Our battery pool lifts raise a seated person with one arm, moved by a push-pull drive pinned between frame and arm.
We need a 24 V electric linear actuator for that place, for new lifts and as a spare for older ones.

1. Push or pull 6 kN over the whole travel, and make the full travel in 25 to 40 s under that load.
2. With the power off or lost, stay put at any height, under up to 9 kN.
3. Run from 24 V DC on two wires. The lift's controller reverses them and reads no signals. Draw at most 12 A once running, the ends of travel included.
4. Users will hold the button at the ends and against a jammed arm. That must do no damage, and the force on the arm must stay below 12 kN.
5. The two pins are parallel, 702 ± 3 mm apart with the arm down. Travel is 406 ± 3 mm.
6. The frame pin is 12.7 mm, between ears 26 mm apart. The arm pin is 10 mm on new lifts and 12.7 mm on older ones, between ears 31 mm apart. All ears are rounded to 16 mm about the pin.
7. Seen along the rod, the free space is 95 by 185 mm. Its long side leans 30° from the plane square to the pins.
8. Mass at most 7.5 kg, so that one person can change it.
9. Play along the rod at most 1 mm, besides the pins' own.
10. IP65, beside splashing pool water. The lift's sealed two-pole connector hangs by the arm end.
11. Life of 20,000 full cycles at full load, running a quarter of the time.
12. 4,000 a year. We build small geared drives and assemble them by hand at benches. Our dies and moulds open straight, without side slides.

The designer's answer:

**What the load asks of the screw**

I size for 6.8 kN, a little above the 6 kN asked. At 12.5 mm/s the travel takes 406 / 12.5 = 32 s, and the rod delivers 6,800 × 0.0125 = 85 W.

A sliding screw that holds its load safely runs at about 35 %. Even at 6 kN and the slowest allowed 40 s it needs 61 / 0.35 = 174 W. With gears at 88 % and a motor at 65 % that is 304 W, or 12.7 A, which is over the limit before anything jams. A ball screw runs at about 90 %, so I take a bought 16 mm screw with 5 mm lead. Its torque is 6,800 × 5 / (2π × 0.9) = 6.0 N m, or about 6.5 with the drag of brake and bearings. It is rated 13.5 kN, so its life is (13.5 / 6.8)³ = 7.8 million turns, or 48,000 cycles of 162 turns.

The price is that a ball screw runs back under load, so the actuator needs a brake.

**Where the motor can go**

Closed pin spacing less travel leaves 296 mm for everything else. Nut, clutch, brake and eyes fill that, so a 94 mm motor in line has no room. It lies beside the tube instead, 87.5 mm from the screw, and spur gears bridge the gap.

Two gear stages of about 4.5 to 1 would need an 80 mm wheel on the screw and a box about 89 mm wide. Three stages keep the largest wheel at 54 mm and the box at 82 mm, for one more shaft. The ratio is 31/14 × 45/15 × 42/14 = 19.9. The motor gives 0.45 N m at 3,000 rpm and 9 A. It needs 6.5 / (19.9 × 0.88) = 0.37 N m, about 7.4 A.

**Holding a person without current**

A magnetic brake on the motor would hold through the gears and the clutch, so one broken tooth would drop the arm. I put the brake on the screw and let the load work it.

A centre hub is pinned to the screw's 12 mm journal, with a needle thrust bearing and a free brake hub on each side. A push presses the rear hub's friction disc onto steel, and a pull the front one's. A wrap spring grips all three hubs. It slips while the motor lifts, and tightens when the load tries to turn the screw back, so the disc must then slide.

The load's back torque is 6,800 × 5 × 0.9 / (2π) = 4.9 N m. With friction of 0.08 at a 13 mm radius the disc holds 6,800 × 13 × 0.08 = 7.1 N m. Both torques grow with the load, so the ratio stays the same at 9 kN. The motor has to drive the load down against this friction. At 6.8 kN and friction above about 0.15, or above 0.12 at the 9.6 kN of a jammed arm, the clutch would slip first, so the grease is part of the specification.

**Ending the travel on two wires**

Limit switches would stop the ends but not a jammed arm. A torque clutch covers both. At each end a dog on the nut meets a dog on the screw flank to flank, so nothing wedges. The dogs overlap by 3 mm, and one turn earlier they are 2 mm apart.

The output gear drives the clutch hub through ten 6 mm balls, pressed into conical seats by five disc springs. A spring load of 490 N gives 490 × tan 31° × 17 = 5.0 N m before friction. Friction adds an amount I can't fix on paper, so the nut is set on a torque tester to 8.5 N m and locked. A jammed arm then sees about 8,500 × 2π × 0.9 / 5 = 9.6 kN, or 10.7 kN if the screw lost nothing.

**Keeping thrust out of the castings**

The rear eye and the cup round the brake are one piece of 42CrMo4 steel, and a threaded retainer closes the cup. Thrust runs from rod to nut, screw, centre hub, disc and cup, then into the frame pin. The front ball bearing slides in its bore and takes no thrust.

At 9.6 kN the rear eye's net section of 143 mm² round its bonded bush carries 67 MPa, and the rod at its threads 9,600 / 171 = 56 MPa. The centre hub's hardened 5 mm pin is stressed more, at 9,600 / (2 × 19.6) = 245 MPa in double shear. The screw's journal carries 9,600 / 55 = 175 MPa across its stop collar's pin hole.

The rear pin sits 16.5 mm behind the circlip that holds the mount, which clears the 16 mm ears. A spring pin keys the mount to the housing at the 30° asked.

**Tube, rod and water**

A round tube would need a separate key for the nut. An extruded 6063 profile brings four inner ribs for the acetal nut guide, screw ports in those ribs, and two outer slots for optional switches. Four M4 screws from inside the gearbox draw it onto its seat.

The rod is 29.9 mm stainless 316 tube. It displaces 702 mm² × 12.5 mm/s = 0.53 l/min of air, which a membrane vent passes, at 4 l/min for 70 mbar. O-rings close the fixed joints, and a double-lip seal wipes the rod. The lead runs along the tube in a spiral wrap to a sealed plug at the arm end.

**Shapes that suit the shop**

At 4,000 a year the two housings are die-cast aluminium, drafted along the screw so that the dies open straight, then milled and powder coated. Cap and guides are moulded acetal, and the cap's ring grooves are turned afterwards. Gears and hubs are case-hardened 16MnCr5, with grinding reliefs on the gear shafts and the clutch hub. The friction discs are pressed and sintered with their pegs and grooves. Motor, ball screw, bearings, bushes, balls, disc springs, seals, vent, plug and fasteners are bought.

**Order of assembly**

1. Build the rod, nut, guides and stops on the screw. Turn the rod until its eye stands at the rear eye's angle, and jam its lock nut.
2. Pass the screw into the front housing, slide the tube over the rod, and screw it down.
3. Fit the preset clutch, the motor and the two gear shafts.
4. Stack the brake, twist on its spring, and screw the rear mount, with its eye bush bonded in, over it.
5. Close the rear housing, fit the mount's pin and circlip, then the housing screws and the lead.

**Check against the brief**

1. Force and time: met by calculation, 6.8 kN and 32 s. With the rod out, a push compresses 424 mm of screw between bearing and nut. Taken as 12 mm thick with pinned ends, it buckles at π² × 206,000 × 1,018 / 424² = 11.5 kN, above the 9.6 kN of a jammed arm.
2. Holding: to be tested. The disc overhangs its hub by 2.9 mm, so pressure may lean inward. If only the backed part worked, its radius would be 11.4 mm and the margin at 0.08 friction would fall from 1.4 to 1.3.
3. Current: met by calculation, 7.4 A lifting and 9.7 A at clutch slip.
4. Jammed arm: force met by calculation, 9.6 kN, or 10.7 if the screw lost nothing, against 12. The clutch ratchets noisily until the button is released, and its wear is to be tested, as is the motor's thermal switch, since 9.7 A is above the motor's rated 9 A. So is backing off, which the sum allows: at 9.6 kN and friction of 0.11 the disc, less the load's back torque of 6.9, leaves 9.6 × 13 × 0.11 − 6.9 = 6.8 N m to drive, and the clutch passes 8.5. A disc of 15 mm mean radius would leave 8.9 N m, slightly more than the clutch passes, and a person caught by the arm could stay pinned. Before release, backing off must be proven on a jammed arm. The smaller disc cuts the holding margin at 0.08 friction from 1.7 to 1.4 and carries 8 MPa instead of 5.
5. Pins and travel: met, 701.8 and 406 mm.
6. Pin fits: met. Both eyes are 12.8 mm, and a slotted bush brings the arm's to 10.3 mm. The 25 mm shank goes between the 26 mm ears, and the 29.9 mm rod end between the 31 mm ones. On older lifts the fitter must drive that bush out.
7. Space: met, 82 by 167 mm.
8. Mass: estimated at 6.73 kg, to be weighed.
9. Play: about 0.6 mm when new. Disc wear adds to it and may take only 0.4 mm before the 1 mm limit, so the figure over life is to be tested.
10. Sealing: to be tested. The zinc on the rear mount is the weakest point against pool water. The pin would wear it through, so that eye has a bonded stainless bush, 1 mm thick, for the pin to wear on.
11. Life: the ball screw meets it by calculation. The gear teeth are still to be calculated for it. Discs, thrust bearings, brushes and heating at this duty are to be tested.
12. Volume and shop: met. Every die and mould opens straight.

design.py (build123d, millimetres) builds the pieces and their assembly, and ends with product, the parts list, where each made piece names the folder of its shop programs. Its other words: bodies: what moves as one, the first standing still; joins: how the copies of a body hold; joints: a tree, each at 0 in the pose drawn; stops: copies that meet at the end of a range; couples: gears, screws, belts and cables; cables: drawn only; order: each copy with the way it comes from, and how far; show: about six seconds of the product at work; stands: false if it is held, hung or bolted down; mounted: what a wall, door or bench holds; part_of: the larger machine; in_place: wound, tied or threaded where it sits; carries: the load of its use; yearly: how many are made in a year; spec: the ratings, loads, sizes and flows of such a product. Part 1 of 2:

FILE: design.py
"""Electric linear actuator, 24 V: 20 to 1 spur gears, ball detent clutch, wrap spring brake, 16 x 5 ball screw, 406 stroke.

Pieces are built with z along the actuator and y from the screw toward the motor.
Stations (names that end in _Z) count from the face of the tube's collar, toward the rod end.
"""
from functools import cache
from math import acos, atan, cos, degrees, pi, radians, sin, sqrt, tan

from build123d import *


STROKE, LEAD = 406, 5
OUT = 30
TURNS = 360 / LEAD  # degrees of the screw for each mm of the rod
EYE_D, EYE_TURN = 12.8, 30  # both eyes are reamed for a 1/2 in clevis pin; a slotted bush sleeves the rod's down for a 10 mm pin
EYE_EDGE, EYE_SINK = 11.5, 16
MOUNT_EYE_D, MOUNT_EYE_L = 14.8, 20  # the bush bonded into the rear eye; its ends stay inside the round shank

# Gears: module, teeth of the pinion, teeth of the wheel
FIRST, SECOND, THIRD = (1, 14, 31), (1, 15, 45), (1.25, 14, 42)
SHIFT, BACKLASH = 0.3, 0.06
SECOND_Y = THIRD[0] * (THIRD[1] + THIRD[2]) / 2
FIRST_Y = SECOND_Y + SECOND[0] * (SECOND[1] + SECOND[2]) / 2
MOTOR_Y = FIRST_Y + FIRST[0] * (FIRST[1] + FIRST[2]) / 2
RATIO = FIRST[2] / FIRST[1] * SECOND[2] / SECOND[1] * THIRD[2] / THIRD[1]
SHAFT_Z, SHAFT_FLOAT = -30.5, 0.25  # front shoulder of both gear shafts
SHAFT_D, SHAFT_END, SHAFT_TEETH, SHAFT_SEAT = 8, 7.5, 12, 9
SHAFT_SPAN = SHAFT_TEETH + SHAFT_SEAT
ROOT_R, RELIEF_DEEP = 0.5, 0.25  # inside corners of hardened pieces, and the grinding wheel's relief at each shoulder
WHEEL_BORE, WHEEL_W, WHEEL_KEY = 10, 8, (3, 6, 1.8, 1.4)  # DIN 6885 keys: width, length, depth in the shaft, depth in the hub
PINION_BORE, PINION_W, PINION_KEY, PINION_Z = 6, 10, (2, 8, 1.2, 1), -40.5
BUSH_D, BUSH_L, BUSH_DEEP = 12, 8, 9  # sintered bush 8 x 12 x 8
PRESS, SLIP, FLOAT = 0.03, 0.04, 0.3  # on the diameter; and the end play of what a circlip holds

# Gearbox
BOX_W, BOX_H, BOX_R, BELLY_R, NECK_R = 82, 61, 5, 40.5, 38.5
HUMP_Y, HUMP_R, CRADLE_LOW, CRADLE_TOP, CRADLE_R, CRADLE_WALL = 48, 41, 42, 69, 36.5, 2.5
CRADLE_Z, FACE_Z, SEAT_Z, SEAM_Z, LID_Z, BACK_Z = 3, -8, -22, -45, -58, -86
WALL, END_WALL, DRAFT, CORE_DRAFT, STEP_DRAFT, EDGE_R = 4.2, 3.5, 1, 1.5, 3, 2
SKIN, BLEND, RIM_R = 0.5, 0.8, 1.5  # what is milled off a cast face; inside corners and outer edges of the castings
COLLAR_R, LUG_W, LUG_X = 31.5, 24, 36
SCREWS = [(x, y) for x in (-32.5, 32.5) for y in (-25, 25)]
SCREW_D, SCREW_CLEAR, SCREW_L, LID_SCREW_L = 5, 5.5, 50, 25
TAP_DRILL, TAPPED, DRILLED, CORED_D = 4.2, 14, 17, 6.6
LID_SCREWS = [(33 * sin(radians(a)), MOTOR_Y + 33 * cos(radians(a))) for a in (-40, 40)]
DOWELS, DOWEL_D, DOWEL_L, DOWEL_DEEP = [LID_SCREWS[0], SCREWS[2]], 7, 8, 4.5  # hollow dowels round two screws at opposite corners
CORD, GROOVE_W, GROOVE_DEEP = 1.5, 2, 1.15  # face O-rings
SHAFTS, BOSS_R, BOSS_BACK = [(0, SECOND_Y), (0, FIRST_Y)], 9, 0.75
FRONT_BUSH_Z, REAR_BUSH_Z = SHAFT_Z + SHAFT_FLOAT, SHAFT_Z - SHAFT_SPAN - SHAFT_FLOAT
SOCKET_D, SOCKET_Z, SOCKET_TRACK, RAIL_GAP, TUBE_RING = 54.4, -6, 8.5, 0.5, 50  # the tube seats on the socket's floor, over an O-ring in a groove
BEARING_D, BEARING_W, BEARING_Z, BEARING_BOSS_R = 28, 8, -9, 17.5  # ball bearing 6001, free to slide: the brake takes the thrust
NUT_ROOM_D = 32  # clears the clutch's nut
VENT, VENT_D, VENT_L, VENT_AF, VENT_H, VENT_BOSS = (20, 52), 12, 7, 16, 7, 3  # an M12 x 1.5 membrane vent passes the air that the rod displaces

# Motor
CAN_D, CAN_CAP_D, CAN_CAP_L, MOTOR_L = 70, 72, 6, 94
SEAT_D, PILOT_D, REBATE_W, BOLT_BOSS_Z = 71, 22, 5, -34
BOLT_R, BOLT_TURN, BOLT_L = 27, 18, 105
BOLTS = [(s * BOLT_R * cos(radians(BOLT_TURN)), MOTOR_Y + s * BOLT_R * sin(radians(BOLT_TURN))) for s in (-1, 1)]
OUTLET_Z, OUTLET_TURN = 47, -32

# Cover tube, front cap and rod
TUBE_D, TUBE_BORE, MOUTH_BORE, MOUTH_Z, CROWN_R = 54, 49, 50, 552, 28.5  # the mouth is counterbored for the cap
TUBE_L, MOUTH_SINK = MOUTH_Z - SOCKET_Z, 0.5  # lead-in for the cap's O-ring
RAIL_TURN, RAIL_W, RAIL_R, SLOT_W, SLOT_MOUTH, LIP = 37, 11.5, 33.5, 6.5, 4.5, 1.5
RIBS, RIB_W, RIB_R = (45, 135, 225, 315), 8, 19.2  # four ribs in the bore key the nut guide, and each holds a screw port
PORT_R, PORT_D, PORT_MOUTH, PORT_TAPPED = 21.7, 3.3, 1.7, 18
PORTS = [(PORT_R * cos(radians(a)), PORT_R * sin(radians(a))) for a in RIBS]
TUBE_SCREW_D, TUBE_SCREW_L, TUBE_SCREW_CLEAR, TUBE_SCREW_HEAD = 4, 20, 4.5, 8.96  # ISO 10642 M4: they draw the tube endwise onto its seat
DIMPLES, DIMPLE_D, DIMPLE, DIMPLE_EDGE = [a + s * RAIL_TURN for a in (90, 270) for s in (-1, 1)], 3, 1, 3  # staked over the cap
CAP_L, CAP_NOSE, CAP_SUNK, CAP_PLAY, CAP_WALL, CAP_SLEEVE, CAP_WEB, MOULD_DRAFT = 26, 2, 2.5, 0.2, 3.5, 2.5, 3, 0.5
CAP_RING_Z, CAP_REBATE = -21, DIMPLE_EDGE + DIMPLE_D / 2 - CAP_SUNK  # the O-ring's groove, and the step that the dimples hold
RIB_END = TUBE_L - CAP_SUNK - CAP_L  # the cap sits on the ends of the ribs
WIPER_D, WIPER_W, WIPER_H, WIPER_MOUTH, WIPER_Z, WIPER_DEEP = 38, 4, 7, 36, -5.5, 5.7  # a 30 x 38 x 4 x 7 wiper with a sealing lip, in a groove
ROD_D, ROD_BORE, ROD_TIP_Z, ROD_END_L = 29.9, 24, 592, 22.5
NOSE_D, NOSE_L, STUD_L, PITCH, RELIEF = 26, 20, 29, 1.5, 2.65  # M26 x 1.5: the ball nut's nose and the rod end's stud
LOCK_AF, LOCK_H, LOCK_GAP = 32, 6, 1  # the rod is turned on the nose until the eyes lie parallel, and a lock nut is jammed against it
NUT_THREAD, END_THREAD, RUN_OUT, MINOR, UNDERCUT = NOSE_L - LOCK_H + 2, STUD_L + 3, 4, 1.6, 2.3

# Ball screw: at each end of the stroke a dog on the nut meets one on the screw flank to flank, so nothing wedges
BALL_SCREW_D, JOURNAL_D, CLOSED_Z = 16, 12, 17
NUT_D, NUT_L, NUT_AF = 32, 48, 28
DOG_BORE, DOG_W, DOG_H, DOG_GAP = 17, 5, 3.5, 0.5  # the dogs overlap by 3, and clear each other one turn earlier
THREAD_Z = CLOSED_Z - DOG_H - DOG_GAP
GUIDE_Z, GUIDE_L, GUIDE_WALL, FIN = 4.5, 24, 3, 3
GUIDE_FIT, GUIDE_PLAY = 0.15, 0.3  # a side: a moulded bore on steel, and a moulded guide in raw tube
NUT_Z = CLOSED_Z + OUT
ROD_Z = NUT_Z + NUT_L + LOCK_GAP + LOCK_H
ROD_L = ROD_TIP_Z - ROD_Z
TIP_AF, TIP_KEY, TIP_SLOT, TIP_TURN = 12, 3, 12.1, STROKE * TURNS % 360  # two flats on the screw's tip key the stop
TIP_Z = CLOSED_Z + STROKE + NUT_L + NOSE_L + DOG_GAP + DOG_H + TIP_KEY
TIP_FLANGE_D, TIP_FLANGE, TIP_D, TIP_L, TIP_BOLT, TIP_HOLE, TIP_GUIDE_L = 22, 3, 16, 12, 8, 8.4, 8.6
SPRING_PIN_D, SPRING_PIN_L, SPRING_PIN_WALL, SPRING_PIN_CHAMFER, SPRING_PIN_SLOT = 5, 28, 1, 1, 0.6
STOP_D, STOP_NECK, STOP_PIN, STOP_PIN_Z = 30, 17, SPRING_PIN_D, 7
STOP_L = THREAD_Z - BEARING_Z - BEARING_W

# Clutch: ten balls lie in holes in the hub's flange, and five disc springs press them into conical seats in the gear with 490 N,
# through a ring that carries no torque. The nut is set on a torque tester to let go at 8.5 N m
CLUTCH_Z, GEAR_W, RECESS_D = -41, 10, 29.5
HUB_D, HUB_EDGE, HUB_CLIP, HUB_THREAD, HUB_KEY, FINE_PITCH = 20, 1.5, 1.5, 7, (4, 16, 2.5, 1.8), 1
HUB_L, HUB_CLIP_Z = BEARING_Z - CLUTCH_Z, CLUTCH_Z - FLOAT
CAGE_D, CAGE_T, CAGE_UP = 44, 4, GEAR_W + FLOAT
BALLS, BALL_D, BALL_R, POCKET_D, DETENT_D = 10, 6, 17, 6.1, 4
POINT = tan(radians(31))  # a drill's point, over its radius
BALL_UP = GEAR_W - POINT * DETENT_D / 2 + BALL_D / 2 / cos(radians(31))
RING_D, RING_BORE, RING_T, SHIM_T, SET_NUT_AF, SET_NUT_H = 42, 20.5, 2, 1, 24, 3
DISCS, DISC_H = 5, 2.03  # as fitted; 2.3 free

# Brake: the load presses one hub's lining onto the steel behind it. While the load is raised the wrap spring slips on that hub; the other
# way it locks, and the lining (8 MPa, friction 0.08 to 0.11 in grease) holds 7 to 10 N m against the load's 4.9, so that the motor has to drive it down
DRUM_D, DRUM_L, DRUM_GAP, DRUM_BORE, CENTRE_L, CENTRE_PIN, CENTRE_HOLE = 32, 11, 0.2, 12.1, 11, 5, 5.1
DRUM_NOSE_D, DRUM_NOSE = 30.2, 2  # a taper that starts inside the spring's free bore
NEEDLE_D, NEEDLE_T, NEEDLE_ROOM = 26, 4, 27
DRUM_WEB = DRUM_L + DRUM_GAP - NEEDLE_T
LINING_D, LINING_BORE, LINING_T, END_PLAY = 36, 13, 4, 0.4
PEGS, PEG_D, PEG_R, PEG_L, PEG_HOLE, PEG_DEEP = 4, 3.8, 10.5, 2.5, 4, 3  # they centre the lining on its hub and drive it
GREASE_WAYS, GREASE_WAY_W, GREASE_WAY_DEEP = 4, 1.5, 0.8  # the cup is packed with 9 g of wet-brake grease, NLGI 1, with no solid lubricant
WIRE_H, WIRE_W, COILS, COIL_PITCH, COIL_FREE_D = 2, 1.2, 26, 1.22, 30.8  # flat wire, wound on edge

# Rear mount
CUP_D, CUP_BORE, CUP_THREAD, CUP_FLOOR, CUP_RING_Z, CUP_LEAD_IN = 50, 44.9, 46, 6, 2, 3  # M46 x 1
RETAINER_Z, RETAINER_T, RETAINER_RIM, RETAINER_RELIEF, RETAINER_NECK = -60, 8, 1.5, 1.6, 44.4
SPANNER_D, SPANNER_AF, SPANNER_H = 22, 19, 7  # the retainer's boss, for an open-ended spanner
CENTRE_Z = RETAINER_Z - LINING_T - DRUM_L - DRUM_GAP - END_PLAY - CENTRE_L
FLOOR_Z = CENTRE_Z - DRUM_GAP - DRUM_L - LINING_T
CUP_Z = FLOOR_Z - CUP_FLOOR
CUP_L, CUP_THREAD_L = RETAINER_Z + RETAINER_T - RETAINER_RIM - CUP_Z, RETAINER_T
TAIL_STEP = 2.5  # from the screw's shoulder to its bush: room for the lining to wear
SHANK_D, SHANK_HOLE, SHANK_L, SHANK_EDGE = 25, 25.5, 32.5, 3  # the eye clears bracket ears of radius 16
SLEEVE_R, SLEEVE_END, SLEEVE_EDGE = 29, 3, 3
MOUNT_CLIP = SLEEVE_END + FLOAT
INDEX_D, INDEX_R, INDEX_L, INDEX_DEEP = 4, 19, 6, 3  # spring pin that keys the mount to the housing
INDEX = (INDEX_R * cos(radians(EYE_TURN)), INDEX_R * sin(radians(EYE_TURN)))

# DIN 471 circlips by shaft: thickness, groove diameter, groove width, width of the ring, height of the lugs
CLIPS = {6: (0.7, 5.7, 0.8, 1.3, 2.7), 12: (1, 11.5, 1.1, 1.8, 3.3), 20: (1.2, 19, 1.3, 2.6, 4), 25: (1.2, 23.9, 1.3, 3, 4.4), 32: (1.5, 30.3, 1.6, 3.6, 5.2)}
RECESS = HUB_CLIP + CLIPS[HUB_D][0] + SHIM_T  # in the output gear, for the circlip and washer that hold it against the balls

# Lead
WRAP_D, WRAP_WALL, WRAP_PITCH, WRAP_GAP, CORE_D = 13, 1, 15.5, 0.5, 3.2
LEAD_PATH = [(-23, 47.5, 52), (-24, 35, 76), (-30.5, 27.5, 116), (-32, 22, 164), (-32, 19, 206), (-32, 19, 253), (-32, 22.5, 295),
             (-30.5, 27.5, 332), (-26.5, 31.5, 365), (-23.5, 33.5, 398), (-22.5, 34, 431), (-22.5, 34, 490), (-22, 34.5, 559)]
PLUG_AT, PLUG_L, PLUG_TURN, PLUG_YAW = (-21.5, 34, 561), 24, 35, 15

LOW, HIGH = (Align.CENTER, Align.CENTER, Align.MIN), (Align.CENTER, Align.CENTER, Align.MAX)
ABOVE, BELOW = (Align.CENTER, Align.MIN), (Align.CENTER, Align.MAX)
CUT = Mode.SUBTRACT
FLIP, ACROSS = Rot(180, 0, 0), Rot(0, 90, 0)


def spin(profile, mode=Mode.ADD):
    """Revolves (r, z) points about z."""
    with BuildSketch(Plane.XZ) as half:
        Polygon(*profile, align=None)
    revolve(half.sketch, Axis.Z, mode=mode)


def pull(sketch, start, end, draft=0, mode=Mode.ADD):
    """Extrudes a sketch from one level to another, narrower toward the end by its draft (wider, if that is negative)."""
    level = Plane((0, 0, start), z_dir=(0, 0, end - start))
    for face in (Pos(0, 0, start) * sketch).faces():
        prism = Solid.extrude(face, (0, 0, end - start))
        add(prism.draft(prism.faces().filter_by(Plane.XY, reverse=True), level, draft) if draft else prism, mode=mode)


def corners(sketch, least=10):
    """The corners at which a sketch's outline turns by more than so many degrees."""
    pairs = [(a, b) for wire in sketch.wires() for edges in [wire.order_edges()] for a, b in zip(edges, [*edges[1:], edges[0]])]
    return [sketch.vertices().sort_by_distance(a @ 1)[0] for a, b in pairs if (a % 1).get_angle(b % 0) > least]


def creases(part, levels, hollow=False):
    """The sharp edges, outer or hollow, that lie at these levels."""
    edges = [e for e in part.edges() for z in levels if all(abs((e @ t).Z - z) < 0.01 for t in (0, 0.5, 1))]
    normals = {edge: [] for edge in edges}
    for face in part.faces():
        for edge in set(face.edges()) & set(edges):
            normals[edge].append(face.normal_at(edge @ 0.5))
    return [e for e, n in normals.items() if n[0].get_angle(n[-1]) > 20 and part.is_inside(e @ 0.5 + (n[0] - n[-1]) / 20) == hollow]


def bore(places, d, start, end, mode=CUT):
    with Locations(*[(x, y, min(start, end)) for x, y in places]):
        Cylinder(d / 2, abs(end - start), align=LOW, mode=mode)


def tapped(places, start, way):
    bore(places, SCREW_D, start, start + way * TAPPED)
    bore(places, TAP_DRILL, start, start + way * DRILLED)


def band(inner, outer, start, length, mode=Mode.ADD):
    spin([(inner / 2, start), (outer / 2, start), (outer / 2, start + length), (inner / 2, start + length)], mode)


def drilled(d, depth):
    """What a drill takes out, down from the origin."""
    with BuildPart() as hole:
        spin([(0, -depth - POINT * d / 2), (d / 2, -depth), (d / 2, 0), (0, 0)])
    return hole.part


def cross_hole(d, z):
    with Locations(Location((0, 0, z), (0, 90, 0))):
        Cylinder(d / 2, 100, mode=CUT)


def wheel_relief(r, z):
    with BuildSketch(Plane.XZ) as relief, Locations((r - RELIEF_DEEP + ROOT_R, z)):
        Circle(ROOT_R)
    revolve(relief.sketch, Axis.Z, mode=CUT)


def dog(outer, z, side):
    """A stop dog that stands on this level."""
    with BuildSketch() as shape:
        Circle(outer / 2)
        Circle(DOG_BORE / 2, mode=CUT)
        with Locations((outer / 2, side * DOG_W / 2)):
            Rectangle(outer, DOG_W, mode=Mode.INTERSECT)
    pull(shape.sketch, z, z + DOG_H)


def key_seat(key, shaft_d, z):
    with BuildSketch(Plane.YZ.offset(shaft_d / 2 - key[2])) as slot:
        with Locations((0, z)):
            SlotOverall(key[1], key[0], rotation=90)
    extrude(slot.sketch, key[0], mode=CUT)


def keyway(key, bore_d):
    Box(bore_d / 2 + key[3], key[0], 100, align=(Align.MIN, Align.CENTER, Align.CENTER), mode=CUT)


def discs(places, r):
    with BuildSketch() as rounds:
        with Locations(*places):
            Circle(r)
    return rounds.sketch


def flatted(d, across):
    with BuildSketch() as shape:
        Circle(d / 2)
        Rectangle(2 * d, across, mode=Mode.INTERSECT)
    return shape.sketch


# Gearbox


@cache
def box_outline():
    with BuildSketch() as outline:
        RectangleRounded(BOX_W, BOX_H, BOX_R)
        Circle(BELLY_R)
        Rectangle(2 * NECK_R, MOTOR_Y, align=ABOVE)
        with Locations((0, MOTOR_Y)):
            Circle(NECK_R)
        fillet(corners(outline), BOX_R)
    return outline.sketch


@cache
def box_inside():
    """The room at the joint: one wall inside the outline, and inside the screws and dowels."""
    with BuildSketch() as inside:
        offset(box_outline(), -WALL)
        add(discs(SCREWS + LID_SCREWS, SCREW_CLEAR / 2 + WALL), mode=CUT)
        add(discs(DOWELS, DOWEL_D / 2 + WALL), mode=CUT)
        offset(amount=-EDGE_R * 2, mode=Mode.REPLACE)
        offset(amount=EDGE_R * 2)
    return inside.sketch


@cache
def seal_line():
    return box_inside().wire().offset_2d(WALL / 2)


def over_cradle(wall):
    """What lies above the motor's cradle; the tips of its horns stay solid."""
    with BuildSketch() as region:
        with Locations((0, CRADLE_TOP - 3 * wall)):
            Rectangle(2 * BOX_W, BOX_W, align=ABOVE)
        with Locations((0, MOTOR_Y)):
            Circle(CRADLE_R + wall)
    return region.sketch


def under_cradle(wall):
    with BuildSketch() as region:
        with Locations((0, CRADLE_LOW + wall)):
            Rectangle(2 * BOX_W, 2 * BOX_W, align=BELOW)
    return region.sketch


def rail_notch(gap):
    """Where the tube's rails pass through the collar, with a gap beside them."""
    foot, top = (Vector(RAIL_W / 2 + gap, r).rotate(Axis.Z, -RAIL_TURN) for r in (BEARING_BOSS_R + 2, RAIL_R + 2))
    with BuildSketch() as region:
        Polygon((foot.X, foot.Y), (top.X, top.Y), (0, CRADLE_LOW - 2), (-top.X, top.Y), (-foot.X, foot.Y), (0, TUBE_BORE / 2), align=None)
    return region.sketch


@cache
def front_body():
    """The outside of the front housing, as cast."""
    with BuildPart() as body:
        pull(box_outline(), SEAM_Z, CRADLE_Z, DRAFT)
        pull(under_cradle(0), FACE_Z, CRADLE_Z, -STEP_DRAFT, CUT)
        pull(over_cradle(0), SEAT_Z + SKIN, CRADLE_Z, -CORE_DRAFT, CUT)
        with BuildSketch() as collar:
            Circle(COLLAR_R)
            RectangleRounded(2 * LUG_X, LUG_W, EDGE_R)
            fillet(corners(collar), EDGE_R)
        pull(collar.sketch, FACE_Z, 0, STEP_DRAFT)
        floor = SOCKET_Z + SKIN
        pull(discs([(0, 0)], SOCKET_D / 2 - SKIN / 2), 0, floor, CORE_DRAFT, CUT)
        pull(rail_notch(RAIL_GAP / 2), floor, 0, -CORE_DRAFT, CUT)
        pull(discs([(0, 0)], BEARING_BOSS_R), floor, BEARING_Z + BEARING_W, STEP_DRAFT)
        fillet([root for root in creases(body.part, [floor], hollow=True) if root.is_closed], BLEND)
        fillet(creases(body.part, [FACE_Z, SEAT_Z + SKIN], hollow=True), BLEND)
        fillet(creases(body.part, [FACE_Z, CRADLE_Z]), RIM_R)
    return body.part


@cache
def front_room():
    """The inside of the front housing, as cast"""
    top = CRADLE_Z - END_WALL
    with BuildPart() as room:
        pull(box_inside(), SEAM_Z, top, CORE_DRAFT)
        pull(under_cradle(CRADLE_WALL), FACE_Z - END_WALL, top, -STEP_DRAFT, CUT)
        pull(over_cradle(CRADLE_WALL), SEAT_Z - END_WALL, top, -CORE_DRAFT, CUT)
        pull(discs(SHAFTS, BOSS_R), FRONT_BUSH_Z + BOSS_BACK, FACE_Z, -CORE_DRAFT, CUT)
        fillet(creases(room.part, [FACE_Z - END_WALL]), BLEND)
        fillet(creases(room.part, [SEAT_Z - END_WALL]), BLEND)
        pull(discs([(0, SECOND_Y + 1)], BOSS_R / 2), FRONT_BUSH_Z + BOSS_BACK, FACE_Z - END_WALL, CORE_DRAFT)
        with BuildSketch() as bosses:
            with Locations((0, MOTOR_Y)), PolarLocations(BOLT_R, 2, BOLT_TURN):
                Circle(SCREW_D)
                Rectangle(2 * SCREW_D, END_WALL, align=(Align.MIN, Align.CENTER))
        pull(bosses.sketch, BOLT_BOSS_Z, SEAT_Z, -STEP_DRAFT, CUT)
        pull(discs([(0, 0)], NUT_ROOM_D / 2), FACE_Z - END_WALL, BEARING_Z, STEP_DRAFT)
        with BuildSketch() as lugs, GridLocations(2 * COLLAR_R, 0, 2, 1):
            SlotOverall(LUG_W - END_WALL, END_WALL, rotation=90)
        pull(lugs.sketch, FACE_Z - END_WALL, -END_WALL, STEP_DRAFT)
    return room.part

def make_front_housing():
    with BuildPart() as housing:
        add(front_body())
        add(front_room(), mode=CUT)
        with BuildSketch() as groove:
            add(Face(seal_line().offset_2d(GROOVE_W / 2)))
            add(Face(seal_line().offset_2d(-GROOVE_W / 2)), mode=CUT)
        pull(groove.sketch, SEAM_Z, SEAM_Z + GROOVE_DEEP, mode=CUT)
        band(SOCKET_D - 2 * SOCKET_TRACK, SOCKET_D, SOCKET_Z, -SOCKET_Z, CUT)
        pull(rail_notch(RAIL_GAP), SOCKET_Z, 0, mode=CUT)
        band(TUBE_RING + CORD - GROOVE_W, TUBE_RING + CORD + GROOVE_W, SOCKET_Z, -GROOVE_DEEP, CUT)
        bore([(0, 0)], BEARING_D, SEAM_Z, 0)
        bore([(0, MOTOR_Y)], SEAT_D, SEAT_Z, 0)
        with Locations((0, MOTOR_Y, SEAT_Z - GROOVE_DEEP)):
            add(ring(SEAT_D - 2 * REBATE_W, SEAT_D, GROOVE_DEEP), mode=CUT)
        bore([(0, MOTOR_Y)], PILOT_D, SEAM_Z, 0)
        bore(SHAFTS, BUSH_D, SEAM_Z, FRONT_BUSH_Z + BUSH_DEEP)
        bore(SCREWS, SCREW_CLEAR, SEAM_Z, 0)
        bore(BOLTS, SCREW_D, SEAM_Z, SEAT_Z)
        tapped(LID_SCREWS, SEAM_Z, 1)
        bore(LID_SCREWS, SCREW_CLEAR, SEAM_Z, SEAM_Z + DOWEL_DEEP)
        bore(DOWELS, DOWEL_D, SEAM_Z, SEAM_Z + DOWEL_DEEP)
        with Locations(*[Location((*p, FACE_Z - END_WALL), (180, 0, 0)) for p in PORTS]):
            CounterSinkHole(TUBE_SCREW_CLEAR / 2, TUBE_SCREW_HEAD / 2, -FACE_Z, 90)
    return housing.part


def over_hump(wall):
    with BuildSketch() as region:
        with Locations((0, HUMP_Y)):
            Rectangle(2 * BOX_W, 2 * BOX_W, align=ABOVE)
            Circle(HUMP_R - wall, mode=CUT)
    return region.sketch


@cache
def rear_body():
    """The outside of the rear housing, as cast."""
    with BuildPart() as body:
        pull(box_outline(), SEAM_Z, BACK_Z, DRAFT)
        pull(over_hump(0), LID_Z, BACK_Z, -DRAFT, CUT)
        fillet(body.edges().group_by(Axis.Z)[0], EDGE_R)
        pull(discs([(0, 0)], SLEEVE_R), BACK_Z, CUP_Z - SLEEVE_END, CORE_DRAFT)
        fillet(body.edges().group_by(Axis.Z)[0], SLEEVE_EDGE)
        pull(discs(SCREWS, CORED_D / 2), BACK_Z, SEAM_Z - TAPPED, CORE_DRAFT, CUT)  # the screw bosses are cored from behind
        fillet(creases(body.part, [BACK_Z, LID_Z], hollow=True), BLEND)
    return body.part


@cache
def rear_room():
    """The inside of the rear housing, as cast"""
    floor, top = BACK_Z + END_WALL, REAR_BUSH_Z - BOSS_BACK
    with BuildPart() as room:
        pull(box_inside(), SEAM_Z, floor, CORE_DRAFT)
        pull(over_hump(END_WALL), LID_Z + END_WALL, floor, -CORE_DRAFT, CUT)
        with BuildSketch() as bosses:
            add(discs(SHAFTS, BOSS_R))
            with Locations((0, SECOND_Y)):
                Rectangle(EDGE_R, MOTOR_Y + WALL - SECOND_Y, align=ABOVE)
        pull(bosses.sketch, top, floor, -CORE_DRAFT, CUT)
        pull(discs(SHAFTS, BUSH_D / 2 - SKIN / 2), top, floor, CORE_DRAFT)
        pull(discs([VENT], VENT_D / 2 + END_WALL), floor + VENT_BOSS, floor, -STEP_DRAFT, CUT)
        fillet(creases(room.part, [floor, LID_Z + END_WALL]), BLEND)
        r = CUP_D / 2
        spin([(0, top), (r + 1.6, top), (r + 1, floor), (r - SKIN / 2, floor - CUP_LEAD_IN), (r - 1.5 * SKIN, CUP_Z + SKIN), (0, CUP_Z + SKIN)])
        fillet(creases(room.part, [CUP_Z + SKIN]), BLEND)
    return room.part


def make_rear_housing():
    with BuildPart() as housing:
        add(rear_body())
        add(rear_room(), mode=CUT)
        bore([(0, 0)], CUP_D, SEAM_Z, CUP_Z)
        bore([(0, 0)], SHANK_HOLE, SEAM_Z, CUP_Z - SLEEVE_END)
        bore([INDEX], INDEX_D, SEAM_Z, CUP_Z - SLEEVE_END)
        bore([VENT], VENT_D, SEAM_Z, BACK_Z)
        bore(SHAFTS, BUSH_D, SEAM_Z, REAR_BUSH_Z - BUSH_DEEP)
        tapped(SCREWS, SEAM_Z, -1)
        bore(LID_SCREWS, SCREW_CLEAR, SEAM_Z, LID_Z)
        bore(DOWELS, DOWEL_D, SEAM_Z, SEAM_Z - DOWEL_DEEP)
    return housing.part


# Gears


@cache
def teeth(module, count, shift):
    """Involute teeth of 20 degrees, the first one on +x."""
    pitch = module * count / 2
    base, tip, root = pitch * cos(radians(20)), pitch + module * (1 + shift), pitch - module * (1.25 - shift)
    involute = lambda r: tan(acos(base / r)) - acos(base / r)
    half = lambda r: (module * (pi / 2 + 2 * shift * tan(radians(20))) - BACKLASH) / 2 / pitch + involute(pitch) - involute(r)
    polar = lambda r, a: (r * cos(a), r * sin(a))
    foot = max(base, root + 0.45 * module)
    flank = [(r, half(r)) for r in (foot + (tip - foot) * (k / 5) ** 1.5 for k in range(6))]
    with BuildLine() as tooth:
        Spline(*[polar(r, -h) for r, h in flank])
        ThreePointArc(polar(tip, -half(tip)), (tip, 0), polar(tip, half(tip)))
        Spline(*[polar(r, h) for r, h in flank[::-1]])
        ThreePointArc(polar(foot, half(foot)), polar(root, pi / count), polar(foot, 2 * pi / count - half(foot)))
    return Face(Wire([edge.rotate(Axis.Z, 360 * k / count) for k in range(count) for edge in tooth.edges()]))


def keyed_gear(module, count, shift, width, bore_d, key):
    with BuildPart() as gear:
        pull(teeth(module, count, shift), 0, width)
        Hole(bore_d / 2, width)
        keyway(key, bore_d)
    return gear.part


def gear_shaft(stage):
    """A pinion cut on its shaft, between two journals, with a keyed seat for the wheel above it."""
    r, seat, end = (SHAFT_D - SLIP) / 2, (WHEEL_BORE + PRESS) / 2, SHAFT_SPAN + SHAFT_END
    with BuildPart() as shaft:
        spin([(0, -SHAFT_END), (r - 0.5, -SHAFT_END), (r, 0.5 - SHAFT_END), (r, 0), (seat, 0), (seat, SHAFT_SPAN - 0.3), (seat - 0.3, SHAFT_SPAN), (r, SHAFT_SPAN), (r, end - 0.5), (r - 0.5, end), (0, end)])
        pull(teeth(stage[0], stage[1], SHIFT), 0, SHAFT_TEETH)
        for z, neck in ((-ROOT_R, r), (SHAFT_TEETH + ROOT_R, seat), (SHAFT_SPAN + ROOT_R, r)):
            wheel_relief(neck, z)
        key_seat(WHEEL_KEY, WHEEL_BORE, SHAFT_TEETH + SHAFT_SEAT / 2)
    return shaft.part


def make_motor_pinion():
    return keyed_gear(FIRST[0], FIRST[1], SHIFT, PINION_W, PINION_BORE, PINION_KEY)


def make_first_wheel():
    return keyed_gear(FIRST[0], FIRST[2], -SHIFT, WHEEL_W, WHEEL_BORE, WHEEL_KEY)


def make_first_shaft():
    return gear_shaft(SECOND)


def make_second_wheel():
    return keyed_gear(SECOND[0], SECOND[2], -SHIFT, WHEEL_W, WHEEL_BORE, WHEEL_KEY)


def make_second_shaft():
    return gear_shaft(THIRD)


def make_output_gear():
    with BuildPart() as gear:
        pull(teeth(THIRD[0], THIRD[2], -SHIFT), 0, GEAR_W)
        bore([(0, 0)], HUB_D, 0, GEAR_W)
        bore([(0, 0)], RECESS_D, 0, RECESS)
        fillet(creases(gear.part, [RECESS], hollow=True), ROOT_R)
        with Locations((0, 0, GEAR_W)), PolarLocations(BALL_R, BALLS):
            Cone(0, DETENT_D / 2, POINT * DETENT_D / 2, align=HIGH, mode=CUT)
    return gear.part


# Clutch and brake


def make_clutch_hub():
    """The gear turns behind its flange; the springs and their nut sit on the stem in front."""
    with BuildPart() as hub:
        band(JOURNAL_D, HUB_D - SLIP, 0, CAGE_UP)
        band(JOURNAL_D, CAGE_D, CAGE_UP, CAGE_T)
        band(JOURNAL_D, HUB_D, CAGE_UP, HUB_L - CAGE_UP)
        chamfer(hub.edges().group_by(Axis.Z)[0].sort_by(SortBy.RADIUS)[-1], 0.3)
        chamfer(hub.edges().group_by(Axis.Z)[-1].sort_by(SortBy.RADIUS)[-1], HUB_EDGE)
        fillet(creases(hub.part, [CAGE_UP + CAGE_T], hollow=True), ROOT_R)
        wheel_relief((HUB_D - SLIP) / 2, CAGE_UP - ROOT_R)
        band(CLIPS[HUB_D][1], HUB_D, HUB_CLIP, CLIPS[HUB_D][2], CUT)
        with PolarLocations(BALL_R, BALLS):
            Hole(POCKET_D / 2)
        keyway(HUB_KEY, JOURNAL_D)
    return hub.part


def make_pressure_ring():
    return ring(RING_BORE, RING_D, RING_T)


def make_centre_hub():
    with BuildPart() as hub:
        band(JOURNAL_D, DRUM_D, 0, CENTRE_L)
        chamfer(hub.edges().filter_by(GeomType.CIRCLE).group_by(SortBy.RADIUS)[-1], 0.2)
        cross_hole(CENTRE_HOLE, CENTRE_L / 2)
    return hub.part


def make_brake_hub():
    with BuildPart() as hub:
        spin([(DRUM_BORE / 2, 0), (DRUM_NOSE_D / 2, 0), (DRUM_D / 2, DRUM_NOSE), (DRUM_D / 2, DRUM_L), (DRUM_BORE / 2, DRUM_L)])
        bore([(0, 0)], NEEDLE_ROOM, DRUM_WEB, DRUM_L)
        fillet(creases(hub.part, [DRUM_WEB], hollow=True), ROOT_R)
        with Locations(FLIP), PolarLocations(PEG_R, PEGS):
            add(drilled(PEG_HOLE, PEG_DEEP), mode=CUT)
    return hub.part


def make_wrap_spring():
    """Right-handed, so that it tightens on whichever hub the load presses; wound to COIL_FREE_D and stress relieved, it grips all three with 0.36 N m."""
    with BuildPart() as spring:
        band(DRUM_D, DRUM_D + 2 * WIRE_H, -WIRE_W / 2, COILS * COIL_PITCH + WIRE_W)
    return spring.part


def make_friction_disc():
    """Porous bronze, soaked in oil; radial grooves feed grease to its sliding face."""
    with BuildPart() as disc:
        band(LINING_BORE, LINING_D, 0, LINING_T)
        with Locations((0, 0, LINING_T)), PolarLocations(PEG_R, PEGS):
            Cylinder(PEG_D / 2, PEG_L, align=LOW)
        with BuildSketch() as ways, PolarLocations(LINING_D / 3, GREASE_WAYS, 180 / GREASE_WAYS):
            Rectangle(LINING_D / 2, GREASE_WAY_W)
        pull(ways.sketch, 0, GREASE_WAY_DEEP, 10, CUT)
    return disc.part


def make_brake_retainer():
    """Its rim seats on the cup, which sets the end play; a spanner holds its boss while the mount is screwed on."""
    with BuildPart() as retainer:
        band(LINING_BORE, CUP_THREAD, 0, RETAINER_T)
        chamfer(retainer.edges().group_by(Axis.Z)[0].sort_by(SortBy.RADIUS)[-1], 0.6)
        band(LINING_BORE, CUP_D - SLIP, RETAINER_T, -RETAINER_RIM)
        band(RETAINER_NECK, CUP_D, RETAINER_T - RETAINER_RIM, -RETAINER_RELIEF, CUT)
        pull(flatted(SPANNER_D, SPANNER_AF), RETAINER_T, RETAINER_T + SPANNER_H)
        Hole(LINING_BORE / 2)
    return retainer.part


def eye(bar_d, z, d=EYE_D):
    with Locations(*[Location((s * bar_d / 2, 0, z), (0, s * 90, 0)) for s in (-1, 1)]):
        CounterSinkHole(d / 2, EYE_SINK / 2, bar_d / 2 + 1, 90)


def make_rear_mount():
    """The eye and the cup that holds the brake are one piece, so the thrust passes no casting."""
    r, shank, hole = (CUP_D - SLIP) / 2, (SHANK_D - SLIP) / 2, CUP_FLOOR - BUSH_DEEP
    with BuildPart() as mount:
        spin([(0, -SHANK_L), (shank - SHANK_EDGE, -SHANK_L), (shank, SHANK_EDGE - SHANK_L), (shank, 0), (r - 1, 0), (r, 1), (r, CUP_L), (CUP_BORE / 2, CUP_L),
              (CUP_BORE / 2, CUP_FLOOR), (BUSH_D / 2, CUP_FLOOR), (BUSH_D / 2, hole), (0, hole - POINT * BUSH_D / 2)])
        bore([(0, 0)], CUP_THREAD, CUP_L - CUP_THREAD_L, CUP_L)
        band(CUP_D - 2 * GROOVE_DEEP, CUP_D, CUP_RING_Z, GROOVE_W, CUT)
        band(CLIPS[SHANK_D][1], SHANK_D, -MOUNT_CLIP - CLIPS[SHANK_D][2], CLIPS[SHANK_D][2], CUT)
        eye(SHANK_D, EYE_EDGE - SHANK_L, MOUNT_EYE_D)
        bore([(INDEX_R, 0)], INDEX_D, 0, INDEX_DEEP)
    return mount.part


# Screw, rod and tube


def make_stop_collar():
    with BuildPart() as collar:
        spin([(JOURNAL_D / 2, 0), (STOP_NECK / 2, 0), (STOP_NECK / 2, 2), (STOP_D / 2 - 0.5, 2), (STOP_D / 2, 2.5), (STOP_D / 2, STOP_L), (JOURNAL_D / 2, STOP_L)])
        dog(STOP_D, STOP_L, -1)
        cross_hole(STOP_PIN, STOP_PIN_Z - THREAD_Z + STOP_L)
    return collar.part


def make_tip_stop():
    with BuildPart() as stop:
        band(TIP_HOLE, TIP_FLANGE_D, -TIP_KEY, TIP_KEY + TIP_FLANGE)
        band(TIP_HOLE, TIP_D, 0, TIP_L)
        Box(TIP_SLOT, TIP_FLANGE_D, TIP_KEY, align=HIGH, mode=CUT)
        dog(TIP_FLANGE_D, -TIP_KEY - DOG_H, 1)
    return stop.part


def make_tip_guide():
    lean, inner, outer = TIP_GUIDE_L * tan(radians(MOULD_DRAFT)), TIP_D / 2 + GUIDE_FIT, ROD_BORE / 2 - GUIDE_PLAY
    with BuildPart() as guide:
        spin([(inner + lean, 0), (outer, 0), (outer - lean, TIP_GUIDE_L), (inner, TIP_GUIDE_L)])
        chamfer(guide.edges().filter_by(GeomType.CIRCLE).group_by(Axis.Z)[-1].sort_by(SortBy.RADIUS)[-1], 0.8)
    return guide.part


def nut_guide_outline():
    with BuildSketch() as outline:
        add(flatted(2 * (RIB_R - GUIDE_PLAY), NUT_AF + 2 * GUIDE_WALL))
        with PolarLocations(RIB_R, len(RIBS), RIBS[0]), GridLocations(0, RIB_W + FIN + 2 * GUIDE_PLAY, 1, 2):
            Rectangle(RIB_R, FIN)
        with PolarLocations(RIB_R, len(RIBS)):
            Rectangle(RIB_R, FIN)
        Circle(TUBE_BORE / 2 - GUIDE_PLAY, mode=Mode.INTERSECT)
        fillet(corners(outline), 0.5)
    return outline.sketch


def make_nut_guide():  # four forks run on the tube's ribs
    with BuildPart() as guide:
        pull(nut_guide_outline(), 0, GUIDE_L, MOULD_DRAFT)
        pull(flatted(NUT_D + 2 * GUIDE_FIT, NUT_AF + 2 * GUIDE_FIT), GUIDE_L, 0, -MOULD_DRAFT, CUT)
    return guide.part


def make_rod():
    with BuildPart() as rod:
        band(ROD_BORE, ROD_D, 0, ROD_L)
        for end, way, length in ((0, 1, NUT_THREAD), (ROD_L, -1, END_THREAD)):
            bore([(0, 0)], NOSE_D, end, end + way * length)
            bore([(0, 0)], NOSE_D - MINOR, end, end + way * (length + RUN_OUT))
        chamfer(rod.edges().filter_by(GeomType.CIRCLE).group_by(SortBy.RADIUS)[-1], 0.3)
    return rod.part


def make_rod_end():
    r, stud = ROD_D / 2, NOSE_D / 2
    with BuildPart() as end:
        spin([(0, -STUD_L), (stud - 1, -STUD_L), (stud, 1 - STUD_L), (stud, 0), (r, 0), (r, ROD_END_L - 0.4), (r - 0.4, ROD_END_L), (0, ROD_END_L)])
        band(NOSE_D - UNDERCUT, NOSE_D, -RELIEF, RELIEF, CUT)
        eye(ROD_D, ROD_END_L - EYE_EDGE)
    return end.part

@cache
def tube_section():
    with BuildSketch() as channel:  # a slot for accessories, empty here
        Rectangle(RAIL_W, RAIL_R, align=ABOVE)
        with Locations((0, TUBE_D / 2)):
            Rectangle(SLOT_W, RAIL_R - LIP - TUBE_D / 2, align=ABOVE, mode=CUT)
            Rectangle(SLOT_MOUTH, RAIL_R, align=ABOVE, mode=CUT)
        with Locations((0, RAIL_R - 2 * LIP)), GridLocations(RAIL_W, 0, 2, 1):
            Rectangle(1.8, LIP, mode=CUT)
    with BuildSketch() as section:
        add(rail_notch(-RAIL_GAP))
        Circle(CROWN_R, mode=Mode.INTERSECT)
        Circle(TUBE_D / 2)
        for turn in (-RAIL_TURN, RAIL_TURN):
            with Locations(Rot(0, 0, turn)):
                Rectangle(RAIL_W, 2 * RAIL_R, align=ABOVE, mode=CUT)
                add(channel.sketch)
        Circle(TUBE_BORE / 2, mode=CUT)
        with PolarLocations(RIB_R, len(RIBS), RIBS[0]):
            Rectangle(TUBE_BORE / 2 - RIB_R + 1, RIB_W, align=(Align.MIN, Align.CENTER))
            Rectangle(PORT_D, PORT_MOUTH, mode=CUT)
        add(discs(PORTS, PORT_D / 2), mode=CUT)
        fillet(corners(section, 45), 0.4)
    return section.sketch


@cache
def tube_blank():
    """The tube before it is staked."""
    with BuildPart() as tube:
        pull(tube_section(), 0, TUBE_L)
        spin([(0, RIB_END), (MOUTH_BORE / 2, RIB_END), (MOUTH_BORE / 2, TUBE_L - MOUTH_SINK), (MOUTH_BORE / 2 + MOUTH_SINK, TUBE_L), (0, TUBE_L)], CUT)
        bore(PORTS, TUBE_SCREW_D, 0, PORT_TAPPED)
    return tube.part


def make_cover_tube():
    with BuildPart() as tube:
        add(tube_blank())
        for d, mode in ((MOUTH_BORE, Mode.ADD), (TUBE_D, CUT)):
            with Locations(*[Rot(0, 0, a) * Pos(d / 2 - DIMPLE, 0, TUBE_L - DIMPLE_EDGE) * ACROSS for a in DIMPLES]):
                Cylinder(DIMPLE_D / 2, 1.5 * DIMPLE, align=LOW, mode=mode)
    return tube.part


@cache
def cap_moulding():
    r, guide, web, lean = MOUTH_BORE / 2 - CAP_PLAY / 2, ROD_D / 2 + GUIDE_FIT, -WIPER_DEEP - CAP_WEB, tan(radians(MOULD_DRAFT))
    with BuildPart() as hollow:
        deep = (CAP_L + web) * 2 * lean
        spin([(guide + CAP_SLEEVE, -CAP_L), (r - CAP_WALL, -CAP_L), (r - CAP_WALL - deep, web), (guide + CAP_SLEEVE + deep, web)])
        with BuildSketch() as ribs:
            with PolarLocations(r - CAP_WALL, 6):
                Rectangle(2 * CAP_WALL + 4, 1.5)
        pull(ribs.sketch, -CAP_L, web, -MOULD_DRAFT, CUT)
    with BuildPart() as cap:
        spin([(guide + (CAP_L - WIPER_DEEP) * lean, -CAP_L), (r - 1, -CAP_L), (r, CAP_NOSE - CAP_L), (r - (CAP_L - CAP_NOSE) * lean, 0),
              (WIPER_MOUTH / 2 + WIPER_DEEP * lean, 0), (WIPER_MOUTH / 2, -WIPER_DEEP), (guide, -WIPER_DEEP)])
        add(hollow.part, mode=CUT)
        band(MOUTH_BORE - 2 * DIMPLE - CAP_PLAY, MOUTH_BORE, 0, -CAP_REBATE, CUT)
        with BuildSketch() as pockets:
            Circle(r - 2.3)
            Circle(WIPER_D / 2 + 1.5, mode=CUT)
            with PolarLocations(r, 6):
                Rectangle(r, 1.5, mode=CUT)
        pull(pockets.sketch, 0, -WIPER_DEEP, STEP_DRAFT, CUT)
    return cap.part


def make_front_cap():
    with BuildPart() as cap:
        add(cap_moulding())
        band(MOUTH_BORE - 2 * GROOVE_DEEP, MOUTH_BORE, CAP_RING_Z, GROOVE_W, CUT)
        band(ROD_D, WIPER_D, WIPER_Z, WIPER_W, CUT)
    return cap.part


# Bought parts


def ring(inner, outer, length):
    with BuildPart() as part:
        band(inner, outer, 0, length)
    return part.part


def make_motor():
    r, cap = CAN_D / 2, CAN_CAP_D / 2
    with BuildPart() as motor:
        spin([(0, -3), (PILOT_D / 2 - SLIP, -3), (PILOT_D / 2 - SLIP, 0), (r, 0), (r, MOTOR_L - CAN_CAP_L), (cap, MOTOR_L - CAN_CAP_L), (cap, MOTOR_L),
              (19, MOTOR_L), (18, MOTOR_L + 2), (12, MOTOR_L + 2), (11, MOTOR_L + 4), (3, MOTOR_L + 7), (0, MOTOR_L + 7)])
        fillet(motor.edges().filter_by(GeomType.CIRCLE).group_by(SortBy.RADIUS)[-1].sort_by(Axis.Z)[-1], 3)
        with Locations(Rot(0, 0, OUTLET_TURN) * Pos(0, -r, OUTLET_Z - SEAT_Z)):
            Box(14, 3, 18)  # the grommet that grips the leads
        bore([(0, 0)], 8.04, -3, 12)
        bore([(x, y - MOTOR_Y) for x, y in BOLTS], SCREW_CLEAR, 0, MOTOR_L)
    return motor.part


def make_motor_shaft():
    with BuildPart() as shaft:
        bore([(0, 0)], 8, PINION_Z + PINION_W - SEAT_Z, 12, Mode.ADD)
        bore([(0, 0)], PINION_BORE - 0.01, PINION_Z - SEAT_Z - 2, 0, Mode.ADD)
        band(CLIPS[PINION_BORE][1], PINION_BORE, PINION_Z - SEAT_Z - FLOAT - CLIPS[PINION_BORE][2], CLIPS[PINION_BORE][2], CUT)
        key_seat(PINION_KEY, PINION_BORE, PINION_Z + PINION_W / 2 - SEAT_Z)
    return shaft.part


def make_ball_screw():
    r, journal, tail = BALL_SCREW_D / 2, JOURNAL_D / 2 - 0.005, (SHAFT_D - SLIP) / 2
    with BuildPart() as screw:
        spin([(0, FLOOR_Z - SHAFT_END), (tail, FLOOR_Z - SHAFT_END), (tail, FLOOR_Z + TAIL_STEP), (journal, FLOOR_Z + TAIL_STEP), (journal, THREAD_Z), (r, THREAD_Z), (r, TIP_Z), (0, TIP_Z)])
        band(CLIPS[JOURNAL_D][1], JOURNAL_D, HUB_CLIP_Z - CLIPS[JOURNAL_D][2], CLIPS[JOURNAL_D][2], CUT)
        key_seat(HUB_KEY, JOURNAL_D, CLUTCH_Z + HUB_L / 2)
        cross_hole(STOP_PIN, STOP_PIN_Z)
        cross_hole(CENTRE_PIN, CENTRE_Z + CENTRE_L / 2)
        bore([(0, 0)], TIP_BOLT, TIP_Z - 18, TIP_Z)
        with Locations((0, 0, TIP_Z)), PolarLocations(TIP_AF, 2, TIP_TURN):
            Box(TIP_AF, BALL_SCREW_D, TIP_KEY + FLOAT, align=HIGH, mode=CUT)
    return screw.part


def make_ball_nut():
    groove, wide = CLIPS[NUT_D][1:3]
    with BuildPart() as nut:
        pull(flatted(NUT_D, NUT_AF), 0, GUIDE_Z + GUIDE_L + FLOAT)
        bore([(0, 0)], NUT_D, GUIDE_Z + GUIDE_L + FLOAT, NUT_L, Mode.ADD)
        bore([(0, 0)], NOSE_D, NUT_L, NUT_L + NOSE_L, Mode.ADD)
        band(groove, NUT_D, GUIDE_Z - wide, wide, CUT)
        Hole(BALL_SCREW_D / 2)
        dog(STOP_D, -DOG_H, 1)
        dog(TIP_FLANGE_D, NUT_L + NOSE_L, -1)
    return nut.part


def make_spiral_wrap():
    path = Edge.make_spline([Vector(p) for p in LEAD_PATH])
    steps = int((path.length - WRAP_PITCH) / WRAP_PITCH * 8)

    def rim(r, ahead):
        points = []
        for k in range(steps + 1):
            u = (k * WRAP_PITCH / 8 + ahead) / path.length
            side = (path % u).cross(Vector(0, 1, 0)).normalized()
            points.append(path @ u + (side * cos(k * pi / 4) - (path % u).cross(side) * sin(k * pi / 4)) * r)
        return Edge.make_spline(points, parameters=list(range(steps + 1)))

    r, wide = WRAP_D / 2, WRAP_PITCH - WRAP_GAP
    rims = [rim(r, 0), rim(r, wide), rim(r - WRAP_WALL, wide), rim(r - WRAP_WALL, 0)]
    faces = [Face.make_surface_from_curves(a, b) for a, b in zip(rims, rims[1:] + rims[:1])]
    for t in (0, 1):
        a, b, c, d = (e @ t for e in rims)
        faces.append(Face.make_surface_from_curves(Edge.make_line(a, b), Edge.make_line(d, c)))
    return Solid(Shell(faces)).fix()


def make_plug():
    with BuildPart() as plug:
        for start, length, wide, high in ((0, 6, 14, 14), (6, 8, 13.5, 13), (14, PLUG_L - 14, 15, 14)):
            with BuildSketch(Plane.XY.offset(start)):
                RectangleRounded(wide, high, 3)
            extrude(amount=length)
        with Locations((0, -8, 0.5)):
            Box(7, 3, 4, align=LOW)  # thumb pad of the latch
        with Locations((0, -7, 4)):
            Box(5, 1.6, 10, align=LOW)
        with BuildSketch(Plane.XY.offset(PLUG_L)):
            RectangleRounded(11, 10, 2)
        extrude(amount=6)
        bore([(-2.5, 0), (2.5, 0)], CORE_D, 0, 4)
        bore([(-2.5, 0), (2.5, 0)], 2.4, PLUG_L - 4, PLUG_L + 6)
    return plug.part


def make_plug_seal():
    with BuildPart() as seal:
        for k in range(6):
            with BuildSketch(Plane.XY.offset(k)):
                RectangleRounded(13.8 + 1.6 * (k % 2), 12.8 + 1.6 * (k % 2), 3.5)
                RectangleRounded(11, 10, 2, mode=CUT)
            extrude(amount=1)
    return seal.part


def make_wire_seal():
    with BuildPart() as seal:
        with BuildSketch():
            RectangleRounded(11, 8, 3)
            add(discs([(-2.5, 0), (2.5, 0)], CORE_D / 2), mode=CUT)
        extrude(amount=-1)
    return seal.part


def make_rod_wiper():
    r = ROD_D / 2
    with BuildPart() as wiper:  # the outer lip scrapes, the inner one seals; both are drawn 0.5 into the rod
        spin([(r - 0.5, 0.4), (r + 0.9, 0.2), (r + 2, 2), (r + 2.8, 0), (WIPER_D / 2, 0), (WIPER_D / 2, WIPER_W), (r + 2.2, WIPER_W), (r + 0.9, WIPER_H), (r - 0.5, WIPER_H), (r + 0.5, WIPER_W), (r + 0.5, 2.5)])
    return wiper.part


def make_vent():
    with BuildPart() as vent:
        add(hex_nut(VENT_D / 2, VENT_AF, VENT_H / 2))
        bore([(0, 0)], VENT_AF - 1, VENT_H / 2, VENT_H, Mode.ADD)  # the cap over the membrane
        band(VENT_D / 2, VENT_D, 0, -VENT_L)
    return vent.part


def make_housing_seal():
    with BuildPart() as seal:
        with BuildSketch(Plane(seal_line() @ 0, z_dir=seal_line() % 0)):
            Circle(CORD / 2)
        sweep(path=seal_line())
    return seal.part


def make_disc_spring():
    with BuildPart() as disc:
        spin([(20, 0), (20, 1), (10.2, DISC_H), (10.2, DISC_H - 1)])
    return disc.part


def o_ring(inner, cord):
    with BuildPart() as seal:
        Torus((inner + cord) / 2, cord / 2)
    return seal.part


def circlip(shaft):
    thick, groove, _, wide, lug = CLIPS[shaft]
    with BuildPart() as clip:
        with BuildSketch():
            Circle(groove / 2 + lug)
            Rectangle(3 * lug, groove, align=BELOW, mode=Mode.INTERSECT)
            with Locations((0, 0.2 * wide)):
                Circle(groove / 2 + 0.8 * wide)
            Circle(groove / 2, mode=CUT)
            Rectangle(0.8 * lug, groove, align=BELOW, mode=CUT)
            with PolarLocations((groove + lug) / 2, 2, -90 - degrees(1.8 * lug / (groove + lug)), 4 * degrees(1.8 * lug / (groove + lug))):
                Circle(lug / 4, mode=CUT)
        extrude(amount=thick)
    return clip.part


def parallel_key(key):
    with BuildPart() as part:
        with BuildSketch(Plane.YZ):
            SlotOverall(key[1], key[0], rotation=90)
        extrude(amount=key[0])
    return part.part


def dowel(d, length):
    with BuildPart() as pin:
        Cylinder(d / 2, length, align=LOW)
        chamfer(pin.edges().filter_by(GeomType.CIRCLE), d / 10)
    return pin.part


def make_spring_pin_pin():
    with BuildPart() as pin:
        with Locations((0, 0, -SPRING_PIN_L / 2)):
            Cylinder(SPRING_PIN_D / 2, SPRING_PIN_L)
            chamfer(pin.edges().filter_by(GeomType.CIRCLE), SPRING_PIN_CHAMFER, 0.5 * SPRING_PIN_WALL)
            Cylinder(SPRING_PIN_D / 2 - SPRING_PIN_WALL, SPRING_PIN_L, mode=Mode.SUBTRACT)
        with Locations((0, -SPRING_PIN_D / 2, -SPRING_PIN_L / 2)):
            Box(SPRING_PIN_SLOT, SPRING_PIN_D, SPRING_PIN_L, mode=Mode.SUBTRACT)
    return pin.part


def split_sleeve(d, wall, length):
    with BuildPart() as sleeve:
        band(d - 2 * wall, d, -length / 2, length)
        Box(0.6, d, length, align=(Align.CENTER, Align.MIN, Align.CENTER), mode=CUT)
    return sleeve.part


def socket_screw(d, length, head, sunk=False):
    """A cap screw, or a countersunk one."""
    with BuildPart() as screw:
        bore([(0, 0)], d, -length, 0, Mode.ADD)
        chamfer(screw.edges().filter_by(GeomType.CIRCLE).group_by(Axis.Z)[0], 0.12 * d)
        spin([(0, 0), (head / 2, 0), (0, -head / 2)] if sunk else [(0, 0), (head / 2, 0), (head / 2, d), (0, d)])
        with BuildSketch(screw.faces().sort_by(Axis.Z)[-1]):
            RegularPolygon(d * (0.3125 if sunk else 0.4), 6, major_radius=False)
        extrude(amount=-d / 2, mode=CUT)
    return screw.part


def hex_nut(d, across, high):
    with BuildPart() as nut:
        with BuildSketch():
            RegularPolygon(across / 2, 6, major_radius=False)
            Circle(d / 2, mode=CUT)
        extrude(amount=high)
    return nut.part


def flange_bolt(d, length, across, flange, high):
    with BuildPart() as bolt:
        with BuildSketch():
            RegularPolygon(across / 2, 6, major_radius=False)
        extrude(amount=high)
        spin([(0, 0), (flange / 2, 0), (flange / 2, high - 1.5), (0.47 * across, high), (0, high)], Mode.INTERSECT)
        spin([(0, -length), (d / 2 - 0.6, -length), (d / 2, 0.6 - length), (d / 2, 0), (flange / 2, 0), (flange / 2, 1), (across / 2, 1.8), (0, 1.8)])
    return bolt.part


def make_ball():
    with BuildPart() as ball:
        Sphere(BALL_D / 2)
    return ball.part


# Places in the product: the screw lies along x, the motor above it
AXIS = Pos(0, 0, BELLY_R) * Location(Plane.YZ)
PLUG_PLACE = AXIS * Pos(PLUG_AT) * Rot(0, PLUG_YAW, 0) * Rot(0, 0, PLUG_TURN)


def at(z, x=0, y=0, turn=0):
    return AXIS * Pos(x, y, z) * Rot(0, 0, turn)


def point(z, x=0, y=0):
    return [z, x, y + BELLY_R]


def meshed(stage, wheel_turn):
    """How a pinion stands when it meshes with the wheel below it."""
    return 180 / stage[1] - 90 + (90 - wheel_turn) * stage[2] / stage[1]


if __name__ == "__main__":
    second_turn = meshed(THIRD, 0)
    first_turn = meshed(SECOND, second_turn)
    motor = at(SEAT_Z, 0, MOTOR_Y, meshed(FIRST, first_turn))
    first, second = at(SHAFT_Z - SHAFT_SPAN, 0, FIRST_Y, first_turn), at(SHAFT_Z, 0, SECOND_Y, second_turn) * FLIP
    wheel_key = Pos(WHEEL_BORE / 2 - WHEEL_KEY[2], 0, SHAFT_TEETH + SHAFT_SEAT / 2)
